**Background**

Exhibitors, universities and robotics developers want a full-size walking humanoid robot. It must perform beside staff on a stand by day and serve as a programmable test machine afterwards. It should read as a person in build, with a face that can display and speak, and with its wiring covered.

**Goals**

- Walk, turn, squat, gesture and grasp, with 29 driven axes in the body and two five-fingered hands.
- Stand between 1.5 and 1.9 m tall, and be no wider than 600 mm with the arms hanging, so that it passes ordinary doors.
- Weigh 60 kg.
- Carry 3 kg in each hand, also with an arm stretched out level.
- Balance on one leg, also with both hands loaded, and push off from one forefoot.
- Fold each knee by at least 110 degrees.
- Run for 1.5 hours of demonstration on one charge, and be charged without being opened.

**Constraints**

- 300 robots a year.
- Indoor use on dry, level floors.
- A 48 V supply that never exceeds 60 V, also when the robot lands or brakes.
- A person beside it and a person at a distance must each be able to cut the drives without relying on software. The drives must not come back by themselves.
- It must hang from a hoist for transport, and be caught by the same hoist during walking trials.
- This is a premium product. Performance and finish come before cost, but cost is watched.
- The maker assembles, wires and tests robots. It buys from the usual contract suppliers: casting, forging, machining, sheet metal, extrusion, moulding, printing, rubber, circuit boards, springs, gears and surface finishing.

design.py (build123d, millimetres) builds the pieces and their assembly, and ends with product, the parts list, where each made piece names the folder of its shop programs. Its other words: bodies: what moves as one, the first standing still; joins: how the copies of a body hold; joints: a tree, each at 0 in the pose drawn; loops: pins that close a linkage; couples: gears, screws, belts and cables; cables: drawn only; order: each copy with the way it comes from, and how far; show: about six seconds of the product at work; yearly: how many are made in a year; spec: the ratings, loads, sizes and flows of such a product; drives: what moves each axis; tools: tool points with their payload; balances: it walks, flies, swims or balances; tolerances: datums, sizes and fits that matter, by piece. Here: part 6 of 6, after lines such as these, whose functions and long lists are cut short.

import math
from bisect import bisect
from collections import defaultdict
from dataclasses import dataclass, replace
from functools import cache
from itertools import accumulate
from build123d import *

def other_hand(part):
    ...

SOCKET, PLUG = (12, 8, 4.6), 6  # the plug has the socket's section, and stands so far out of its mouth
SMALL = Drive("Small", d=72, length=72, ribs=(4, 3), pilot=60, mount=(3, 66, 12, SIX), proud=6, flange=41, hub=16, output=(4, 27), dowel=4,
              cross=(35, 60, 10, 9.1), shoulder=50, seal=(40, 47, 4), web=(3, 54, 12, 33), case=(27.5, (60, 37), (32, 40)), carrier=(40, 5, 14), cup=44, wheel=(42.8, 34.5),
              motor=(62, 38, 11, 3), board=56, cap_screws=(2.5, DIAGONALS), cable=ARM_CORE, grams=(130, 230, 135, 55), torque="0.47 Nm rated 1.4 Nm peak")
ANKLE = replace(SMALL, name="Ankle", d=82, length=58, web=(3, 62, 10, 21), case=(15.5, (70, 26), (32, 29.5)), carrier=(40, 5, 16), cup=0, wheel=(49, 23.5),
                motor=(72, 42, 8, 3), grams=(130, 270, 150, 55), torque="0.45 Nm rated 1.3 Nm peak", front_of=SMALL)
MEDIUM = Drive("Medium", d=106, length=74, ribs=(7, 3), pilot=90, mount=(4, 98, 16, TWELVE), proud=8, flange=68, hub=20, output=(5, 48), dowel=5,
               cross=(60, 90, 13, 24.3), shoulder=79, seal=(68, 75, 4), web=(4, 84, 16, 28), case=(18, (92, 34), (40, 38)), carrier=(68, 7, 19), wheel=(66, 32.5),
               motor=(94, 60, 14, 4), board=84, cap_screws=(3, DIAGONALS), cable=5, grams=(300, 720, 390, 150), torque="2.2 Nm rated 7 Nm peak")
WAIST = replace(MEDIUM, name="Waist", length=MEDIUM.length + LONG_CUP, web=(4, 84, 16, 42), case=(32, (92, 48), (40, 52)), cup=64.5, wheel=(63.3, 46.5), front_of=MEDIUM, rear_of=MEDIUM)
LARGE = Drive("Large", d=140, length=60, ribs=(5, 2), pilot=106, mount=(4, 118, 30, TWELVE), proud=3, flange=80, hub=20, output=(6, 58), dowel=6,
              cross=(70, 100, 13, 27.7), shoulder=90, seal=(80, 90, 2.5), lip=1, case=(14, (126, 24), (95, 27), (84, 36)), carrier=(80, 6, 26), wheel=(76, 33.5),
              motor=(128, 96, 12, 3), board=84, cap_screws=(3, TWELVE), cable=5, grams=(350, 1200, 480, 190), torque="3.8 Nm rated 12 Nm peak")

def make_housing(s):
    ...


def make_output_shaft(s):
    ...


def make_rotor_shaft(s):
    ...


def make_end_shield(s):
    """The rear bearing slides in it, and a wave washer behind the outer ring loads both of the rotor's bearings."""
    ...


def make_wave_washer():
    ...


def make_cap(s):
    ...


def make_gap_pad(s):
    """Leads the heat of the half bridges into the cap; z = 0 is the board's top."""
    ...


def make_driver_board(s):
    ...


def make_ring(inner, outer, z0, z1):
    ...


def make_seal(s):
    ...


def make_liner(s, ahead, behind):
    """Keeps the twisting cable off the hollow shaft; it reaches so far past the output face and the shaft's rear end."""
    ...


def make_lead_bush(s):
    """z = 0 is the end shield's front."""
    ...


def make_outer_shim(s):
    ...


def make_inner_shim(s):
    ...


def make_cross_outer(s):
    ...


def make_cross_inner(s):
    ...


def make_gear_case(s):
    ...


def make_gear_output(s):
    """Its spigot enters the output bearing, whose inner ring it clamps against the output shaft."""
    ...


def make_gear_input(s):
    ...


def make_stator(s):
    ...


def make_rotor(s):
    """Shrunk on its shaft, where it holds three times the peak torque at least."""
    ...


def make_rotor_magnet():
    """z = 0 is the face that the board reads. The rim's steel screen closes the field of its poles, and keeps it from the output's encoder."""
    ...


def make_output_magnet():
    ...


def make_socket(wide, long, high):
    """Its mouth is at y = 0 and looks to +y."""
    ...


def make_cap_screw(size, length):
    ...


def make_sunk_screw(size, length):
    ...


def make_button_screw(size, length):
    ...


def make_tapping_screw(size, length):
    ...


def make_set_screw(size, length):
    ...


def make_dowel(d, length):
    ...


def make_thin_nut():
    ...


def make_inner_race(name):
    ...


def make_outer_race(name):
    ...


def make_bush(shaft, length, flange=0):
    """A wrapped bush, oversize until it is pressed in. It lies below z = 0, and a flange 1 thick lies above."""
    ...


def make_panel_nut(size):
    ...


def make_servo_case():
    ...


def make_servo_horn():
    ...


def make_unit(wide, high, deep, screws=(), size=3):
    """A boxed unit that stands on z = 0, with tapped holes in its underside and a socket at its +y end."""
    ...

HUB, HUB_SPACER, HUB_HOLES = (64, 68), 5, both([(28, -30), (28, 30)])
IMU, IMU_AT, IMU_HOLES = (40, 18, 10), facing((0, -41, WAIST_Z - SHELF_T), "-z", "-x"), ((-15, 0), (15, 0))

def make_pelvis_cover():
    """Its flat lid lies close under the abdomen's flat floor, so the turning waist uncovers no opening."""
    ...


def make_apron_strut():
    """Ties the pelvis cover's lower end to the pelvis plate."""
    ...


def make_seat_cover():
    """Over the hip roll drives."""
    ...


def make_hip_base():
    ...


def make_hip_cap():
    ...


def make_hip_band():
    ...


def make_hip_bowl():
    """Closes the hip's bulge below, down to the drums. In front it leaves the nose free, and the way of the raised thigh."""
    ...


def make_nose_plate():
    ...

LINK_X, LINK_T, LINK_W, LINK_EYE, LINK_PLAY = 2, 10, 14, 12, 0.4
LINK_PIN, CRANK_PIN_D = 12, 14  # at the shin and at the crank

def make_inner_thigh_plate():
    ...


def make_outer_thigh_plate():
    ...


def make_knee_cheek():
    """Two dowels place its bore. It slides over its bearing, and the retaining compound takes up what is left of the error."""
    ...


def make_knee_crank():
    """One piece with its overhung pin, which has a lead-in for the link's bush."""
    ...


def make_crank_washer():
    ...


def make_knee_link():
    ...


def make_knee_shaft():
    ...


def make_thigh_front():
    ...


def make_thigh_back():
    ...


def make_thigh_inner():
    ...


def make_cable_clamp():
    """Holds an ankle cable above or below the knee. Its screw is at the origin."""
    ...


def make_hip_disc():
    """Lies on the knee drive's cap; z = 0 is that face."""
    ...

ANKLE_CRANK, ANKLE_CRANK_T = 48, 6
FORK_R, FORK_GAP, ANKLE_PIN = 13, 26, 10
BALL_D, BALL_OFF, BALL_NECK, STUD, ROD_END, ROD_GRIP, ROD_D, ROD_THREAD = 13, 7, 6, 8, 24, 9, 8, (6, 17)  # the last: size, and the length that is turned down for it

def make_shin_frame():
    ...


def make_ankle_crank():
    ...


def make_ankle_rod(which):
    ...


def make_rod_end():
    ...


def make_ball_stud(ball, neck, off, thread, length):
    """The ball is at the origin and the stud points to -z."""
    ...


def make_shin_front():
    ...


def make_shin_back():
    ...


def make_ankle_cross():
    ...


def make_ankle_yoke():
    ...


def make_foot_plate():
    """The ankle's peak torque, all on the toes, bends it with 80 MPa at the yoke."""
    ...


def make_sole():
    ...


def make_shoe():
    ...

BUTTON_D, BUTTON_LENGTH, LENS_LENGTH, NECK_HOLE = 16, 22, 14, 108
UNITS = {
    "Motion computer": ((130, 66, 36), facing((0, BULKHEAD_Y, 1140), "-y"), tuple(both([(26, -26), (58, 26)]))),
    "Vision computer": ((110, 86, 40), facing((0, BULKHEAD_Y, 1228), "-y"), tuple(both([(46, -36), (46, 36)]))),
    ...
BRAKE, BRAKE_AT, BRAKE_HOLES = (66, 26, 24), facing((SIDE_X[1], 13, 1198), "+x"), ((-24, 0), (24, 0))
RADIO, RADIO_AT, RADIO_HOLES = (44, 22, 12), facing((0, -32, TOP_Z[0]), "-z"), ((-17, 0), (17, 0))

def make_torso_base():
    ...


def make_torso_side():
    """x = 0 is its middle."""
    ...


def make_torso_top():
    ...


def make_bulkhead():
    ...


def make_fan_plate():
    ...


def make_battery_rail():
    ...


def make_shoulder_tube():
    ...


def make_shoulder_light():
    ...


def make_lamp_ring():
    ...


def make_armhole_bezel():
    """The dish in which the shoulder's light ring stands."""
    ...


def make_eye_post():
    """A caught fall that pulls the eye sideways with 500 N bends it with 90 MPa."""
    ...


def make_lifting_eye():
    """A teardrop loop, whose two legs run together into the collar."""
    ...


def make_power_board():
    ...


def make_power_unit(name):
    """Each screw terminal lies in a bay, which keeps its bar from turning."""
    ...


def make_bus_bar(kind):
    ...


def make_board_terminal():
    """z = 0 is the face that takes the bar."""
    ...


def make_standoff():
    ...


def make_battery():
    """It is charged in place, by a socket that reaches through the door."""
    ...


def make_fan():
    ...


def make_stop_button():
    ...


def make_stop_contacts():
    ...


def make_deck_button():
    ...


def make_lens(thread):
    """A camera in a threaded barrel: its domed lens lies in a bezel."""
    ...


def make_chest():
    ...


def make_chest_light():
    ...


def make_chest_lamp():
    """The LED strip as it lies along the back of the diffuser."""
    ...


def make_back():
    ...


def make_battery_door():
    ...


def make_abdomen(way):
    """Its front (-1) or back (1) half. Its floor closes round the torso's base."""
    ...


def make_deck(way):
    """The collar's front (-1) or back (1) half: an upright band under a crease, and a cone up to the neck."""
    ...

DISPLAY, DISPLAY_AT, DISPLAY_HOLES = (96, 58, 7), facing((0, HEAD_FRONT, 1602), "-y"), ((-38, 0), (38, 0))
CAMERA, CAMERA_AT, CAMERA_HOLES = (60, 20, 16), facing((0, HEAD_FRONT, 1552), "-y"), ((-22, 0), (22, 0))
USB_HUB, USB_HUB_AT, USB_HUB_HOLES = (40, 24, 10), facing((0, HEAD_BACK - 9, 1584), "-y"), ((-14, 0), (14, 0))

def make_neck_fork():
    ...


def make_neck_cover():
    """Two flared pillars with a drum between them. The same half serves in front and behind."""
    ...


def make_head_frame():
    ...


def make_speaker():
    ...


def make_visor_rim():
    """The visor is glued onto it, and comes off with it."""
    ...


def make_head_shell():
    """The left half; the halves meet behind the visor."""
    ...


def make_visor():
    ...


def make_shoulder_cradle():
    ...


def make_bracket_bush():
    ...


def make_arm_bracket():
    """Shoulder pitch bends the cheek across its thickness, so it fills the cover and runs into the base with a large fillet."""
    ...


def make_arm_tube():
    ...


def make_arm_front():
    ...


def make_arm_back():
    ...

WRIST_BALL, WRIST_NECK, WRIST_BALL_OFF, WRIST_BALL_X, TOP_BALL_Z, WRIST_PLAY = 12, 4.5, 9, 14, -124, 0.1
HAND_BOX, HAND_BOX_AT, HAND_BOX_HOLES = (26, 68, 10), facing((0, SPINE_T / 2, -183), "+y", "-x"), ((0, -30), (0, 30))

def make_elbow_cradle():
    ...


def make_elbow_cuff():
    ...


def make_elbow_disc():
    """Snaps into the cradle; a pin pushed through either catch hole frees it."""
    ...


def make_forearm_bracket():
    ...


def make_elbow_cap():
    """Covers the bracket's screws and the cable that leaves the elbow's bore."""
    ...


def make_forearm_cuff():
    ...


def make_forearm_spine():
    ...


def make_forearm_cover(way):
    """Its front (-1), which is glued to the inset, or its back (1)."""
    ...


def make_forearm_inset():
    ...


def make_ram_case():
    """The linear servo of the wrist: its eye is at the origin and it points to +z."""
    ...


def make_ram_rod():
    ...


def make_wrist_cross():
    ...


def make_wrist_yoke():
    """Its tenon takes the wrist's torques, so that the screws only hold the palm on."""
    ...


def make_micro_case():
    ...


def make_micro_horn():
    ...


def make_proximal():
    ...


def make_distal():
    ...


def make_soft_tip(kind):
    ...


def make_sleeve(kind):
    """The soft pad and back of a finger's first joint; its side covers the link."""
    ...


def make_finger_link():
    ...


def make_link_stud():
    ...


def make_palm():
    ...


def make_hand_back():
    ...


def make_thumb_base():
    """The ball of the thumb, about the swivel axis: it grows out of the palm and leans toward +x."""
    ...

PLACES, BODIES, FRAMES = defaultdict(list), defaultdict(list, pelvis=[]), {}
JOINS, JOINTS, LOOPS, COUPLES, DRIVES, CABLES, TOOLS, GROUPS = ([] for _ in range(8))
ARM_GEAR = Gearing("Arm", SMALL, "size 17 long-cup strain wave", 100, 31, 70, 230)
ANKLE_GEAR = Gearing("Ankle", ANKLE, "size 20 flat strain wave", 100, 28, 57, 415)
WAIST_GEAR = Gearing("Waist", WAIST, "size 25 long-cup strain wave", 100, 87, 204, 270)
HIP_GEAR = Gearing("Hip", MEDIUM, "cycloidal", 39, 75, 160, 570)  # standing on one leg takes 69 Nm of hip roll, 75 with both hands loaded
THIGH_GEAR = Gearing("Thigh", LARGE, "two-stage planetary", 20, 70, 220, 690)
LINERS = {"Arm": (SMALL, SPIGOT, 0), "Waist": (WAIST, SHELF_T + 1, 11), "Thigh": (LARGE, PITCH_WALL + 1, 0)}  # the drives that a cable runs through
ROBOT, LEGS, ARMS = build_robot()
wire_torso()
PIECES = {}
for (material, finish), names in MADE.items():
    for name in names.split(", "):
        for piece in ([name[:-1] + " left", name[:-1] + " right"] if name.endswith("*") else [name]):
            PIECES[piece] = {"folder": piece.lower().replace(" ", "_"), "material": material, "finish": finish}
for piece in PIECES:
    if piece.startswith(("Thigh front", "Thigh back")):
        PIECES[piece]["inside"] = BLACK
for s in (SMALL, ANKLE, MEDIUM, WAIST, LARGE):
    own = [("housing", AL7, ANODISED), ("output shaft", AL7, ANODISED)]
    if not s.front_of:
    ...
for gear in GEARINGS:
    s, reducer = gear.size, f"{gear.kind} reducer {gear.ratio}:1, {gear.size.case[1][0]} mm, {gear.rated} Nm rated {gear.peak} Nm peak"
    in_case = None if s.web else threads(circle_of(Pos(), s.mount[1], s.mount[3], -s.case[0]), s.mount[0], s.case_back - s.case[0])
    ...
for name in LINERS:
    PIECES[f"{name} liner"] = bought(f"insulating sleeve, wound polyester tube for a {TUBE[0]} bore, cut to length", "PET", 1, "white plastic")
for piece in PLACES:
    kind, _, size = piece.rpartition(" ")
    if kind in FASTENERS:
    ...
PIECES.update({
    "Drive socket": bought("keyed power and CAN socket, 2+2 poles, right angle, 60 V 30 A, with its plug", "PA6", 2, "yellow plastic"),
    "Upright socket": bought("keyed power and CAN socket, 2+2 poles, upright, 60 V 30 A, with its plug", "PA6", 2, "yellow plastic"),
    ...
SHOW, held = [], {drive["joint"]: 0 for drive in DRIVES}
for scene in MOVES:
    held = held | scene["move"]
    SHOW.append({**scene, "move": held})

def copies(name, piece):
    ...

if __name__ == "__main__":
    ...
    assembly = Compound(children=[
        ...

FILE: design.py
        *copies("Medium output shaft", make_output_shaft(MEDIUM)),  # Medium output shaft
        *copies("Medium rotor shaft", make_rotor_shaft(MEDIUM)),  # Medium rotor shaft
        *copies("Medium end shield", make_end_shield(MEDIUM)),  # Medium end shield
        *copies("Large driver board", make_driver_board(LARGE)),  # Large driver board
        *copies("Medium cap", make_cap(MEDIUM)),  # Medium cap
        *copies("Hip base", make_hip_base()),  # Hip base
        *copies("Hip cap left", make_hip_cap()),  # Hip cap left
        *copies("Hip cap right", other_hand(make_hip_cap())),  # Hip cap right
        *copies("Hip band", make_hip_band()),  # Hip band
        *copies("Hip bowl left", make_hip_bowl()),  # Hip bowl left
        *copies("Hip bowl right", other_hand(make_hip_bowl())),  # Hip bowl right
        *copies("Hip nose plate", make_nose_plate()),  # Hip nose plate
        *copies("Large housing", make_housing(LARGE)),  # Large housing
        *copies("Large output shaft", make_output_shaft(LARGE)),  # Large output shaft
        *copies("Large rotor shaft", make_rotor_shaft(LARGE)),  # Large rotor shaft
        *copies("Large end shield", make_end_shield(LARGE)),  # Large end shield
        *copies("Large cap", make_cap(LARGE)),  # Large cap
        *copies("Inner thigh plate left", make_inner_thigh_plate()),  # Inner thigh plate left
        *copies("Outer thigh plate left", make_outer_thigh_plate()),  # Outer thigh plate left
        *copies("Knee crank left", make_knee_crank()),  # Knee crank left
        *copies("Knee link", make_knee_link()),  # Knee link
        *copies("Crank washer", make_crank_washer()),  # Crank washer
        *copies("Shin frame left", make_shin_frame()),  # Shin frame left
        *copies("Small housing", make_housing(SMALL)),  # Small housing
        *copies("Small output shaft", make_output_shaft(SMALL)),  # Small output shaft
        *copies("Small rotor shaft", make_rotor_shaft(SMALL)),  # Small rotor shaft
        *copies("Small end shield", make_end_shield(SMALL)),  # Small end shield
        *copies("Small driver board", make_driver_board(SMALL)),  # Small driver board
        *copies("Small cap", make_cap(SMALL)),  # Small cap
        *copies("Ankle housing", make_housing(ANKLE)),  # Ankle housing
        *copies("Ankle output shaft", make_output_shaft(ANKLE)),  # Ankle output shaft
        *copies("Ankle rotor shaft", make_rotor_shaft(ANKLE)),  # Ankle rotor shaft
        *copies("Ankle end shield", make_end_shield(ANKLE)),  # Ankle end shield
        *copies("Ankle cap", make_cap(ANKLE)),  # Ankle cap
        *copies("Waist housing", make_housing(WAIST)),  # Waist housing
        *copies("Waist output shaft", make_output_shaft(WAIST)),  # Waist output shaft
        *copies("Ankle crank", make_ankle_crank()),  # Ankle crank
        *copies("Knee shaft", make_knee_shaft()),  # Knee shaft
        *copies("Foot plate", make_foot_plate()),  # Foot plate
        *copies("Ankle yoke", make_ankle_yoke()),  # Ankle yoke
        *copies("Ankle cross", make_ankle_cross()),  # Ankle cross
        *copies("Shoe", make_shoe()),  # Shoe
        *copies("Sole", make_sole()),  # Sole
        *copies("Knee cheek", make_knee_cheek()),  # Knee cheek
        *copies("Cable clamp", make_cable_clamp()),  # Cable clamp
        *copies("Shin front cover left", make_shin_front()),  # Shin front cover left
        *copies("Shin back cover left", make_shin_back()),  # Shin back cover left
        *copies("Upper ankle rod", make_ankle_rod("upper")),  # Upper ankle rod
        *copies("Lower ankle rod", make_ankle_rod("lower")),  # Lower ankle rod
        *copies("Thigh inner cover left", make_thigh_inner()),  # Thigh inner cover left
        *copies("Thigh front cover left", make_thigh_front()),  # Thigh front cover left
        *copies("Thigh back cover left", make_thigh_back()),  # Thigh back cover left
        *copies("Hip disc", make_hip_disc()),  # Hip disc
        *copies("Inner thigh plate right", other_hand(make_inner_thigh_plate())),  # Inner thigh plate right
        *copies("Outer thigh plate right", other_hand(make_outer_thigh_plate())),  # Outer thigh plate right
        *copies("Knee crank right", other_hand(make_knee_crank())),  # Knee crank right
        *copies("Shin frame right", other_hand(make_shin_frame())),  # Shin frame right
        *copies("Shin front cover right", other_hand(make_shin_front())),  # Shin front cover right
        *copies("Shin back cover right", other_hand(make_shin_back())),  # Shin back cover right
        *copies("Thigh inner cover right", other_hand(make_thigh_inner())),  # Thigh inner cover right
        *copies("Thigh front cover right", other_hand(make_thigh_front())),  # Thigh front cover right
        *copies("Thigh back cover right", other_hand(make_thigh_back())),  # Thigh back cover right
        *copies("Torso base", make_torso_base()),  # Torso base
        *copies("Shoulder tube", make_shoulder_tube()),  # Shoulder tube
        *copies("Torso side", make_torso_side()),  # Torso side
        *copies("Armhole bezel left", make_armhole_bezel()),  # Armhole bezel left
        *copies("Shoulder light", make_shoulder_light()),  # Shoulder light
        *copies("Armhole bezel right", other_hand(make_armhole_bezel())),  # Armhole bezel right
        *copies("Battery rail", make_battery_rail()),  # Battery rail
        *copies("Torso top", make_torso_top()),  # Torso top
        *copies("Eye post", make_eye_post()),  # Eye post
        *copies("Bulkhead", make_bulkhead()),  # Bulkhead
        *copies("Power board", make_power_board()),  # Power board
        *copies("Fan plate", make_fan_plate()),  # Fan plate
        *copies("Shoulder cradle left", make_shoulder_cradle()),  # Shoulder cradle left
        *copies("Arm tube", make_arm_tube()),  # Arm tube
        *copies("Arm bracket", make_arm_bracket()),  # Arm bracket
        *copies("Elbow cradle", make_elbow_cradle()),  # Elbow cradle
        *copies("Elbow cuff", make_elbow_cuff()),  # Elbow cuff
        *copies("Elbow disc", make_elbow_disc()),  # Elbow disc
        *copies("Forearm bracket", make_forearm_bracket()),  # Forearm bracket
        *copies("Forearm cuff", make_forearm_cuff()),  # Forearm cuff
        *copies("Forearm spine", make_forearm_spine()),  # Forearm spine
        *copies("Palm left", make_palm()),  # Palm left
        *copies("Wrist yoke", make_wrist_yoke()),  # Wrist yoke
        *copies("Wrist cross", make_wrist_cross()),  # Wrist cross
        *copies("Finger proximal", make_proximal()),  # Finger proximal
        *copies("Finger distal", make_distal()),  # Finger distal
        *copies("Finger link", make_finger_link()),  # Finger link
        *copies("Finger sleeve", make_sleeve("Finger")),  # Finger sleeve
        *copies("Finger tip", make_soft_tip("Finger")),  # Finger tip
        *copies("Thumb sleeve", make_sleeve("Thumb")),  # Thumb sleeve
        *copies("Thumb tip", make_soft_tip("Thumb")),  # Thumb tip
        *copies("Thumb base", make_thumb_base()),  # Thumb base
        *copies("Hand back left", make_hand_back()),  # Hand back left
        *copies("Forearm front cover", make_forearm_cover(-1)),  # Forearm front cover
        *copies("Forearm inset", make_forearm_inset()),  # Forearm inset
        *copies("Forearm back cover", make_forearm_cover(1)),  # Forearm back cover
        *copies("Elbow cap", make_elbow_cap()),  # Elbow cap
        *copies("Arm front cover left", make_arm_front()),  # Arm front cover left
        *copies("Arm back cover", make_arm_back()),  # Arm back cover
        *copies("Shoulder cradle right", other_hand(make_shoulder_cradle())),  # Shoulder cradle right
        *copies("Palm right", other_hand(make_palm())),  # Palm right
        *copies("Hand back right", other_hand(make_hand_back())),  # Hand back right
        *copies("Arm front cover right", other_hand(make_arm_front())),  # Arm front cover right
        *copies("Neck fork", make_neck_fork()),  # Neck fork
        *copies("Neck cover", make_neck_cover()),  # Neck cover
        *copies("Head frame", make_head_frame()),  # Head frame
        *copies("Head shell left", make_head_shell()),  # Head shell left
        *copies("Head shell right", other_hand(make_head_shell())),  # Head shell right
        *copies("Visor rim", make_visor_rim()),  # Visor rim
        *copies("Visor", make_visor()),  # Visor
        *copies("Abdomen front", make_abdomen(-1)),  # Abdomen front
        *copies("Abdomen back", make_abdomen(1)),  # Abdomen back
        *copies("Chest", make_chest()),  # Chest
        *copies("Chest light", make_chest_light()),  # Chest light
        *copies("Back", make_back()),  # Back
        *copies("Deck front", make_deck(-1)),  # Deck front
        *copies("Deck back", make_deck(1)),  # Deck back
        *copies("Pelvis cover", make_pelvis_cover()),  # Pelvis cover
        *copies("Apron strut", make_apron_strut()),  # Apron strut
        *copies("Seat cover", make_seat_cover()),  # Seat cover
        *copies("Battery door", make_battery_door()),  # Battery door
        *copies("Hub spacer", make_ring(3.2, 6, -HUB_SPACER, 0)),  # Hub spacer
        *copies("Upright socket", make_socket(*SOCKET)),  # Upright socket
        *copies("Inertial unit", make_unit(*IMU, IMU_HOLES)),  # Inertial unit
        *copies("Medium seal", make_seal(MEDIUM)),  # Medium seal
        *copies("Medium outer shim", make_outer_shim(MEDIUM)),  # Medium outer shim
        *copies("Medium inner shim", make_inner_shim(MEDIUM)),  # Medium inner shim
        *copies("Medium output bearing outer", make_cross_outer(MEDIUM)),  # Medium output bearing outer
        *copies("Medium output bearing inner", make_cross_inner(MEDIUM)),  # Medium output bearing inner
        *copies("Hip reducer case", make_gear_case(HIP_GEAR.size)),  # Hip reducer case
        *copies("Hip reducer output", make_gear_output(HIP_GEAR.size)),  # Hip reducer output
        *copies("Hip reducer input", make_gear_input(HIP_GEAR.size)),  # Hip reducer input
        *copies("Medium stator", make_stator(MEDIUM)),  # Medium stator
        *copies("Medium rotor", make_rotor(MEDIUM)),  # Medium rotor
        *copies("Bearing 6704 inner", make_inner_race("6704")),  # Bearing 6704 inner
        *copies("Bearing 6704 outer", make_outer_race("6704")),  # Bearing 6704 outer
        *copies("Wave washer", make_wave_washer()),  # Wave washer
        *copies("Rotor magnet ring", make_rotor_magnet()),  # Rotor magnet ring
        *copies("Output magnet ring", make_output_magnet()),  # Output magnet ring
        *copies("Drive socket", make_socket(*SOCKET)),  # Drive socket
        *copies("Large gap pad", make_gap_pad(LARGE)),  # Large gap pad
        *copies("Large seal", make_seal(LARGE)),  # Large seal
        *copies("Large outer shim", make_outer_shim(LARGE)),  # Large outer shim
        *copies("Large inner shim", make_inner_shim(LARGE)),  # Large inner shim
        *copies("Large output bearing outer", make_cross_outer(LARGE)),  # Large output bearing outer
        *copies("Large output bearing inner", make_cross_inner(LARGE)),  # Large output bearing inner
        *copies("Thigh reducer case", make_gear_case(THIGH_GEAR.size)),  # Thigh reducer case
        *copies("Thigh reducer output", make_gear_output(THIGH_GEAR.size)),  # Thigh reducer output
        *copies("Thigh reducer input", make_gear_input(THIGH_GEAR.size)),  # Thigh reducer input
        *copies("Large stator", make_stator(LARGE)),  # Large stator
        *copies("Large rotor", make_rotor(LARGE)),  # Large rotor
        *copies("Large lead bush", make_lead_bush(LARGE)),  # Large lead bush
        *copies("Thigh liner", make_liner(*LINERS["Thigh"])),  # Thigh liner
        *copies("Lever bush", make_bush(LINK_PIN, LINK_T)),  # Lever bush
        *copies("Crank bush", make_bush(CRANK_PIN_D, LINK_T)),  # Crank bush
        *copies("Small seal", make_seal(SMALL)),  # Small seal
        *copies("Small outer shim", make_outer_shim(SMALL)),  # Small outer shim
        *copies("Small inner shim", make_inner_shim(SMALL)),  # Small inner shim
        *copies("Small output bearing outer", make_cross_outer(SMALL)),  # Small output bearing outer
        *copies("Small output bearing inner", make_cross_inner(SMALL)),  # Small output bearing inner
        *copies("Ankle reducer case", make_gear_case(ANKLE_GEAR.size)),  # Ankle reducer case
        *copies("Ankle reducer output", make_gear_output(ANKLE_GEAR.size)),  # Ankle reducer output
        *copies("Ankle reducer input", make_gear_input(ANKLE_GEAR.size)),  # Ankle reducer input
        *copies("Small stator", make_stator(SMALL)),  # Small stator
        *copies("Small rotor", make_rotor(SMALL)),  # Small rotor
        *copies("Ankle stator", make_stator(ANKLE)),  # Ankle stator
        *copies("Ankle rotor", make_rotor(ANKLE)),  # Ankle rotor
        *copies("Small lead bush", make_lead_bush(SMALL)),  # Small lead bush
        *copies("Small gap pad", make_gap_pad(SMALL)),  # Small gap pad
        *copies("Bearing 3202 inner", make_inner_race("3202")),  # Bearing 3202 inner
        *copies("Bearing 3202 outer", make_outer_race("3202")),  # Bearing 3202 outer
        *copies("Ankle bush", make_bush(ANKLE_PIN, 9, 18)),  # Ankle bush
        *copies("Rod lock nut", make_thin_nut()),  # Rod lock nut
        *copies("Rod end", make_rod_end()),  # Rod end
        *copies("Rod end ball", make_ball_stud(BALL_D, BALL_NECK, BALL_OFF, STUD, ANKLE_CRANK_T)),  # Rod end ball
        *copies("Waist reducer case", make_gear_case(WAIST_GEAR.size)),  # Waist reducer case
        *copies("Waist reducer output", make_gear_output(WAIST_GEAR.size)),  # Waist reducer output
        *copies("Waist reducer input", make_gear_input(WAIST_GEAR.size)),  # Waist reducer input
        *copies("Waist liner", make_liner(*LINERS["Waist"])),  # Waist liner
        *copies("Arm reducer case", make_gear_case(ARM_GEAR.size)),  # Arm reducer case
        *copies("Arm reducer output", make_gear_output(ARM_GEAR.size)),  # Arm reducer output
        *copies("Arm reducer input", make_gear_input(ARM_GEAR.size)),  # Arm reducer input
        *copies("Arm liner", make_liner(*LINERS["Arm"])),  # Arm liner
        *copies("Brake resistor", make_unit(*BRAKE, BRAKE_HOLES)),  # Brake resistor
        *copies("Lamp ring", make_lamp_ring()),  # Lamp ring
        *copies("Servo case", make_servo_case()),  # Servo case
        *copies("Servo horn", make_servo_horn()),  # Servo horn
        *copies("Radio stop", make_unit(*RADIO, RADIO_HOLES)),  # Radio stop
        *copies("Standoff", make_standoff()),  # Standoff
        *copies("Contactor", make_power_unit("Contactor")),  # Contactor
        *copies("Fuse block", make_power_unit("Fuse block")),  # Fuse block
        *copies("Battery dock", make_power_unit("Battery dock")),  # Battery dock
        *copies("Motion computer", make_unit(*UNITS["Motion computer"][0], UNITS["Motion computer"][2])),  # Motion computer
        *copies("Vision computer", make_unit(*UNITS["Vision computer"][0], UNITS["Vision computer"][2])),  # Vision computer
        *copies("Board terminal", make_board_terminal()),  # Board terminal
        *copies("Short bus bar", make_bus_bar("Short")),  # Short bus bar
        *copies("Long bus bar", make_bus_bar("Long")),  # Long bus bar
        *copies("Fan", make_fan()),  # Fan
        *copies("Stop button", make_stop_button()),  # Stop button
        *copies("Stop contacts", make_stop_contacts()),  # Stop contacts
        *copies("Bracket bush", make_bracket_bush()),  # Bracket bush
        *copies("Hand controller", make_unit(*HAND_BOX, HAND_BOX_HOLES)),  # Hand controller
        *copies("Finger servo case", make_micro_case()),  # Finger servo case
        *copies("Finger servo horn", make_micro_horn()),  # Finger servo horn
        *copies("Link stud", make_link_stud()),  # Link stud
        *copies("Wrist ram case", make_ram_case()),  # Wrist ram case
        *copies("Wrist ram rod", make_ram_rod()),  # Wrist ram rod
        *copies("Wrist ram ball", make_ball_stud(WRIST_BALL, WRIST_NECK, WRIST_BALL_OFF, 4, 6)),  # Wrist ram ball
        *copies("Display", make_unit(*DISPLAY, DISPLAY_HOLES)),  # Display
        *copies("Camera", make_unit(*CAMERA, CAMERA_HOLES)),  # Camera
        *copies("USB hub", make_unit(*USB_HUB, USB_HUB_HOLES)),  # USB hub
        *copies("Speaker", make_speaker()),  # Speaker
        *copies("Chest lamp", make_chest_lamp()),  # Chest lamp
        *copies("Deck button", make_deck_button()),  # Deck button
        *copies("Button nut", make_panel_nut(BUTTON_D)),  # Button nut
        *copies("Fisheye camera", make_lens(12)),  # Fisheye camera
        *copies("Fisheye nut", make_panel_nut(12)),  # Fisheye nut
        *copies("Collar camera", make_lens(8)),  # Collar camera
        *copies("Camera nut", make_panel_nut(8)),  # Camera nut
        *copies("Power button", make_deck_button()),  # Power button
        *copies("Lifting eye", make_lifting_eye()),  # Lifting eye
        *copies("Battery", make_battery()),  # Battery
        *copies("Button screw M3x10", make_button_screw(3, 10)),  # Button screw M3x10
        *copies("Button screw M3x6", make_button_screw(3, 6)),  # Button screw M3x6
        *copies("Button screw M3x8", make_button_screw(3, 8)),  # Button screw M3x8
        *copies("Cap screw M2.5x10", make_cap_screw(2.5, 10)),  # Cap screw M2.5x10
        *copies("Cap screw M2x6", make_cap_screw(2, 6)),  # Cap screw M2x6
        *copies("Cap screw M2x8", make_cap_screw(2, 8)),  # Cap screw M2x8
        *copies("Cap screw M3x10", make_cap_screw(3, 10)),  # Cap screw M3x10
        *copies("Cap screw M3x12", make_cap_screw(3, 12)),  # Cap screw M3x12
        *copies("Cap screw M3x16", make_cap_screw(3, 16)),  # Cap screw M3x16
        *copies("Cap screw M3x20", make_cap_screw(3, 20)),  # Cap screw M3x20
        *copies("Cap screw M3x30", make_cap_screw(3, 30)),  # Cap screw M3x30
        *copies("Cap screw M3x35", make_cap_screw(3, 35)),  # Cap screw M3x35
        *copies("Cap screw M3x6", make_cap_screw(3, 6)),  # Cap screw M3x6
        *copies("Cap screw M3x8", make_cap_screw(3, 8)),  # Cap screw M3x8
        *copies("Cap screw M4x8", make_cap_screw(4, 8)),  # Cap screw M4x8
        *copies("Cap screw M4x10", make_cap_screw(4, 10)),  # Cap screw M4x10
        *copies("Cap screw M4x12", make_cap_screw(4, 12)),  # Cap screw M4x12
        *copies("Cap screw M4x16", make_cap_screw(4, 16)),  # Cap screw M4x16
        *copies("Cap screw M4x25", make_cap_screw(4, 25)),  # Cap screw M4x25
        *copies("Cap screw M5x35", make_cap_screw(5, 35)),  # Cap screw M5x35
        *copies("Cap screw M5x40", make_cap_screw(5, 40)),  # Cap screw M5x40
        *copies("Cap screw M6x25", make_cap_screw(6, 25)),  # Cap screw M6x25
        *copies("Cap screw M6x35", make_cap_screw(6, 35)),  # Cap screw M6x35
        *copies("Dowel 10x40", make_dowel(10, 40)),  # Dowel 10x40
        *copies("Dowel 10x80", make_dowel(10, 80)),  # Dowel 10x80
        *copies("Dowel 12x26", make_dowel(12, 26)),  # Dowel 12x26
        *copies("Dowel 3x12", make_dowel(3, 12)),  # Dowel 3x12
        *copies("Dowel 4x12", make_dowel(4, 12)),  # Dowel 4x12
        *copies("Dowel 4x22", make_dowel(4, 22)),  # Dowel 4x22
        *copies("Dowel 5x16", make_dowel(5, 16)),  # Dowel 5x16
        *copies("Dowel 5x24", make_dowel(5, 24)),  # Dowel 5x24
        *copies("Dowel 5x26", make_dowel(5, 26)),  # Dowel 5x26
        *copies("Dowel 5x30", make_dowel(5, 30)),  # Dowel 5x30
        *copies("Dowel 6x20", make_dowel(6, 20)),  # Dowel 6x20
        *copies("Grooved pin 2.5x16", make_dowel(2.5, 16)),  # Grooved pin 2.5x16
        *copies("Set screw M3x5", make_set_screw(3, 5)),  # Set screw M3x5
        *copies("Sunk screw M3x12", make_sunk_screw(3, 12)),  # Sunk screw M3x12
        *copies("Sunk screw M3x16", make_sunk_screw(3, 16)),  # Sunk screw M3x16
        *copies("Sunk screw M3x20", make_sunk_screw(3, 20)),  # Sunk screw M3x20
        *copies("Sunk screw M3x8", make_sunk_screw(3, 8)),  # Sunk screw M3x8
        *copies("Sunk screw M4x16", make_sunk_screw(4, 16)),  # Sunk screw M4x16
        *copies("Sunk screw M4x25", make_sunk_screw(4, 25)),  # Sunk screw M4x25
        *copies("Sunk screw M4x30", make_sunk_screw(4, 30)),  # Sunk screw M4x30
        *copies("Sunk screw M5x20", make_sunk_screw(5, 20)),  # Sunk screw M5x20
        *copies("Sunk screw M6x20", make_sunk_screw(6, 20)),  # Sunk screw M6x20
        *copies("Sunk screw M6x25", make_sunk_screw(6, 25)),  # Sunk screw M6x25
        *copies("Sunk screw M6x30", make_sunk_screw(6, 30)),  # Sunk screw M6x30
        *copies("Tapping screw 2.2x9.5", make_tapping_screw(2.2, 9.5)),  # Tapping screw 2.2x9.5
        *copies("Tapping screw 2.9x13", make_tapping_screw(2.9, 13)),  # Tapping screw 2.9x13
        *copies("Tapping screw 2.9x19", make_tapping_screw(2.9, 19)),  # Tapping screw 2.9x19
        *copies("Tapping screw 2.9x9.5", make_tapping_screw(2.9, 9.5)),  # Tapping screw 2.9x9.5
    ])

product = {
    "name": "Full-size bipedal humanoid robot",
    "yearly": 300,
    "pieces": PIECES,
    "bodies": dict(BODIES),
    "joins": JOINS,
    # Each range is that of its axis alone. The controller also keeps the links apart where ranges add up: chin and lifting eye, thumb and fingers, hands and thighs
    "joints": JOINTS,
    "loops": LOOPS,
    "couples": COUPLES,
    "drives": DRIVES,
    "tools": TOOLS,
    "balances": True,
    # The dowel holes of the torso's frame are reamed through both pieces, once these are screwed together
    "tolerances": {"together": [["Torso side", "Shoulder tube"], ["Torso side", "Torso base"], ["Torso side", "Torso top"]]},
    # Rails
    #   Main switch: the middle button in the back of the collar latches and, through the battery dock, tells the pack's protection board to switch its output on. The pack is charged in place, through the door.
    #   48 V drives: battery -> dock -> contactor -> fuse block, in copper bars of 10 x 2; 10 A when walking, 120 A for a second, to which the motion computer holds the sum. From the fuse block:
    #     60 A -> two cores of 6 mm2, their ferrules in its cage clamps, through the waist's bore -> the studs of the leg hub; 85 A for a second
    #     60 A -> two bars -> the terminals of the power board, for waist, arms and neck; 85 A for a second
    #   Braking: the battery takes it. If the contactor is open or the pack is full, two choppers on the power board hold the rail at 57 V, each with a 15 A fuse, a 30 A socket,
    #     a 5 mm cable and a 2.4 ohm resistor on its side of the frame: 24 A each, 2.7 kW in all, against 2.6 kW from both knees and hips in a landing.
    #     Each driver reads the rail and eases off its braking from 58 to 60 V. A limiter keeps the converters' feed under 58 V whatever the rail does.
    #   12 V logic: dock -> 5 A in the fuse block -> limiter -> two 5 A step-down converters on the power board.
    #     One feeds the motion computer (4 A) and the stop circuit (2 A), and nothing else. The other feeds the vision computer (5 A), and each fan and lamp through a resettable fuse of its own.
    #   5 V: the vision computer's USB port, 2 A -> 3 mm cable -> the neck's slip rings -> USB hub; display, camera, speaker. The three cameras in the collar have a USB port and a 2.5 mm cable each.
    # Stop: two channels, each through the button (four cores) and the radio stop (six cores) to a relay that holds itself; either opens the contactor's coil, and so does the motion computer.
    #   The relays also drop if a braking resistor is under current for 0.45 s (0.6 kJ) or its thermal switch opens, so a shorted chopper is cut from the battery; the motion computer reads both.
    #   The drives stay off until the left deck button resets them, which the contactor's mirror contact must allow. The right deck button is a key of the motion computer.
    # Drives: each motor, its two encoders and its thermistor go to the driver board under its own cap, which bears the current of the joint's peak torque (50 A large and medium, 14 A small). There are no brakes.
    #   Each cable has both poles and a CAN pair in thin FEP: 5 mm with 1.5 mm2, 25 A peak; 4 mm with 1 mm2, 15 A; 3.5 mm with 0.75 mm2, 12 A. A large driver draws 25 A at most, a small one 12 A.
    #   waist: power board, 20 A fuse -> 5 mm cable
    #   each leg: hip roll, hip yaw, hip pitch and knee have a 20 A fuse and a 5 mm cable each from the leg hub, the two ankle drives a 15 A fuse and a 4 mm cable; the inertial unit has 1 A
    #   each arm: power board, 25 A fuse -> two PTFE cores of 2 mm2 and a CAN pair, from board to board through the hollow shafts: shoulder pitch, shoulder roll, arm yaw, elbow, forearm servo
    #     All at rated torque and full speed take 21 A. Cores, sockets and boards bear 30 A, three joints at peak torque and full speed, and the motion computer holds each arm to that.
    #     forearm servo's slip ring -> hand controller -> 24 V and serial bus, behind 2 A each: the two wrist rams, and the hand (3 mm cable, spliced in the palm to its six servos)
    #   neck: power board, 5 A fuse -> yaw servo -> slip ring -> pitch servo
    #   the six CAN pairs end on the power board, those of legs and inertial unit by a 3 mm cable through the waist, and reach the motion computer by a 4 mm cable; another joins the two computers
    # Fans, lamps and the two outer deck buttons each have a header on the power board and a pair of wires; the contactor has four cores for coil and mirror contact.
    "cables": CABLES,
    "order": GROUPS + ROBOT.steps,
    "show": SHOW,
    "spec": {"grams": 60000, "volts": 48, "run_hours": 1.5},
}
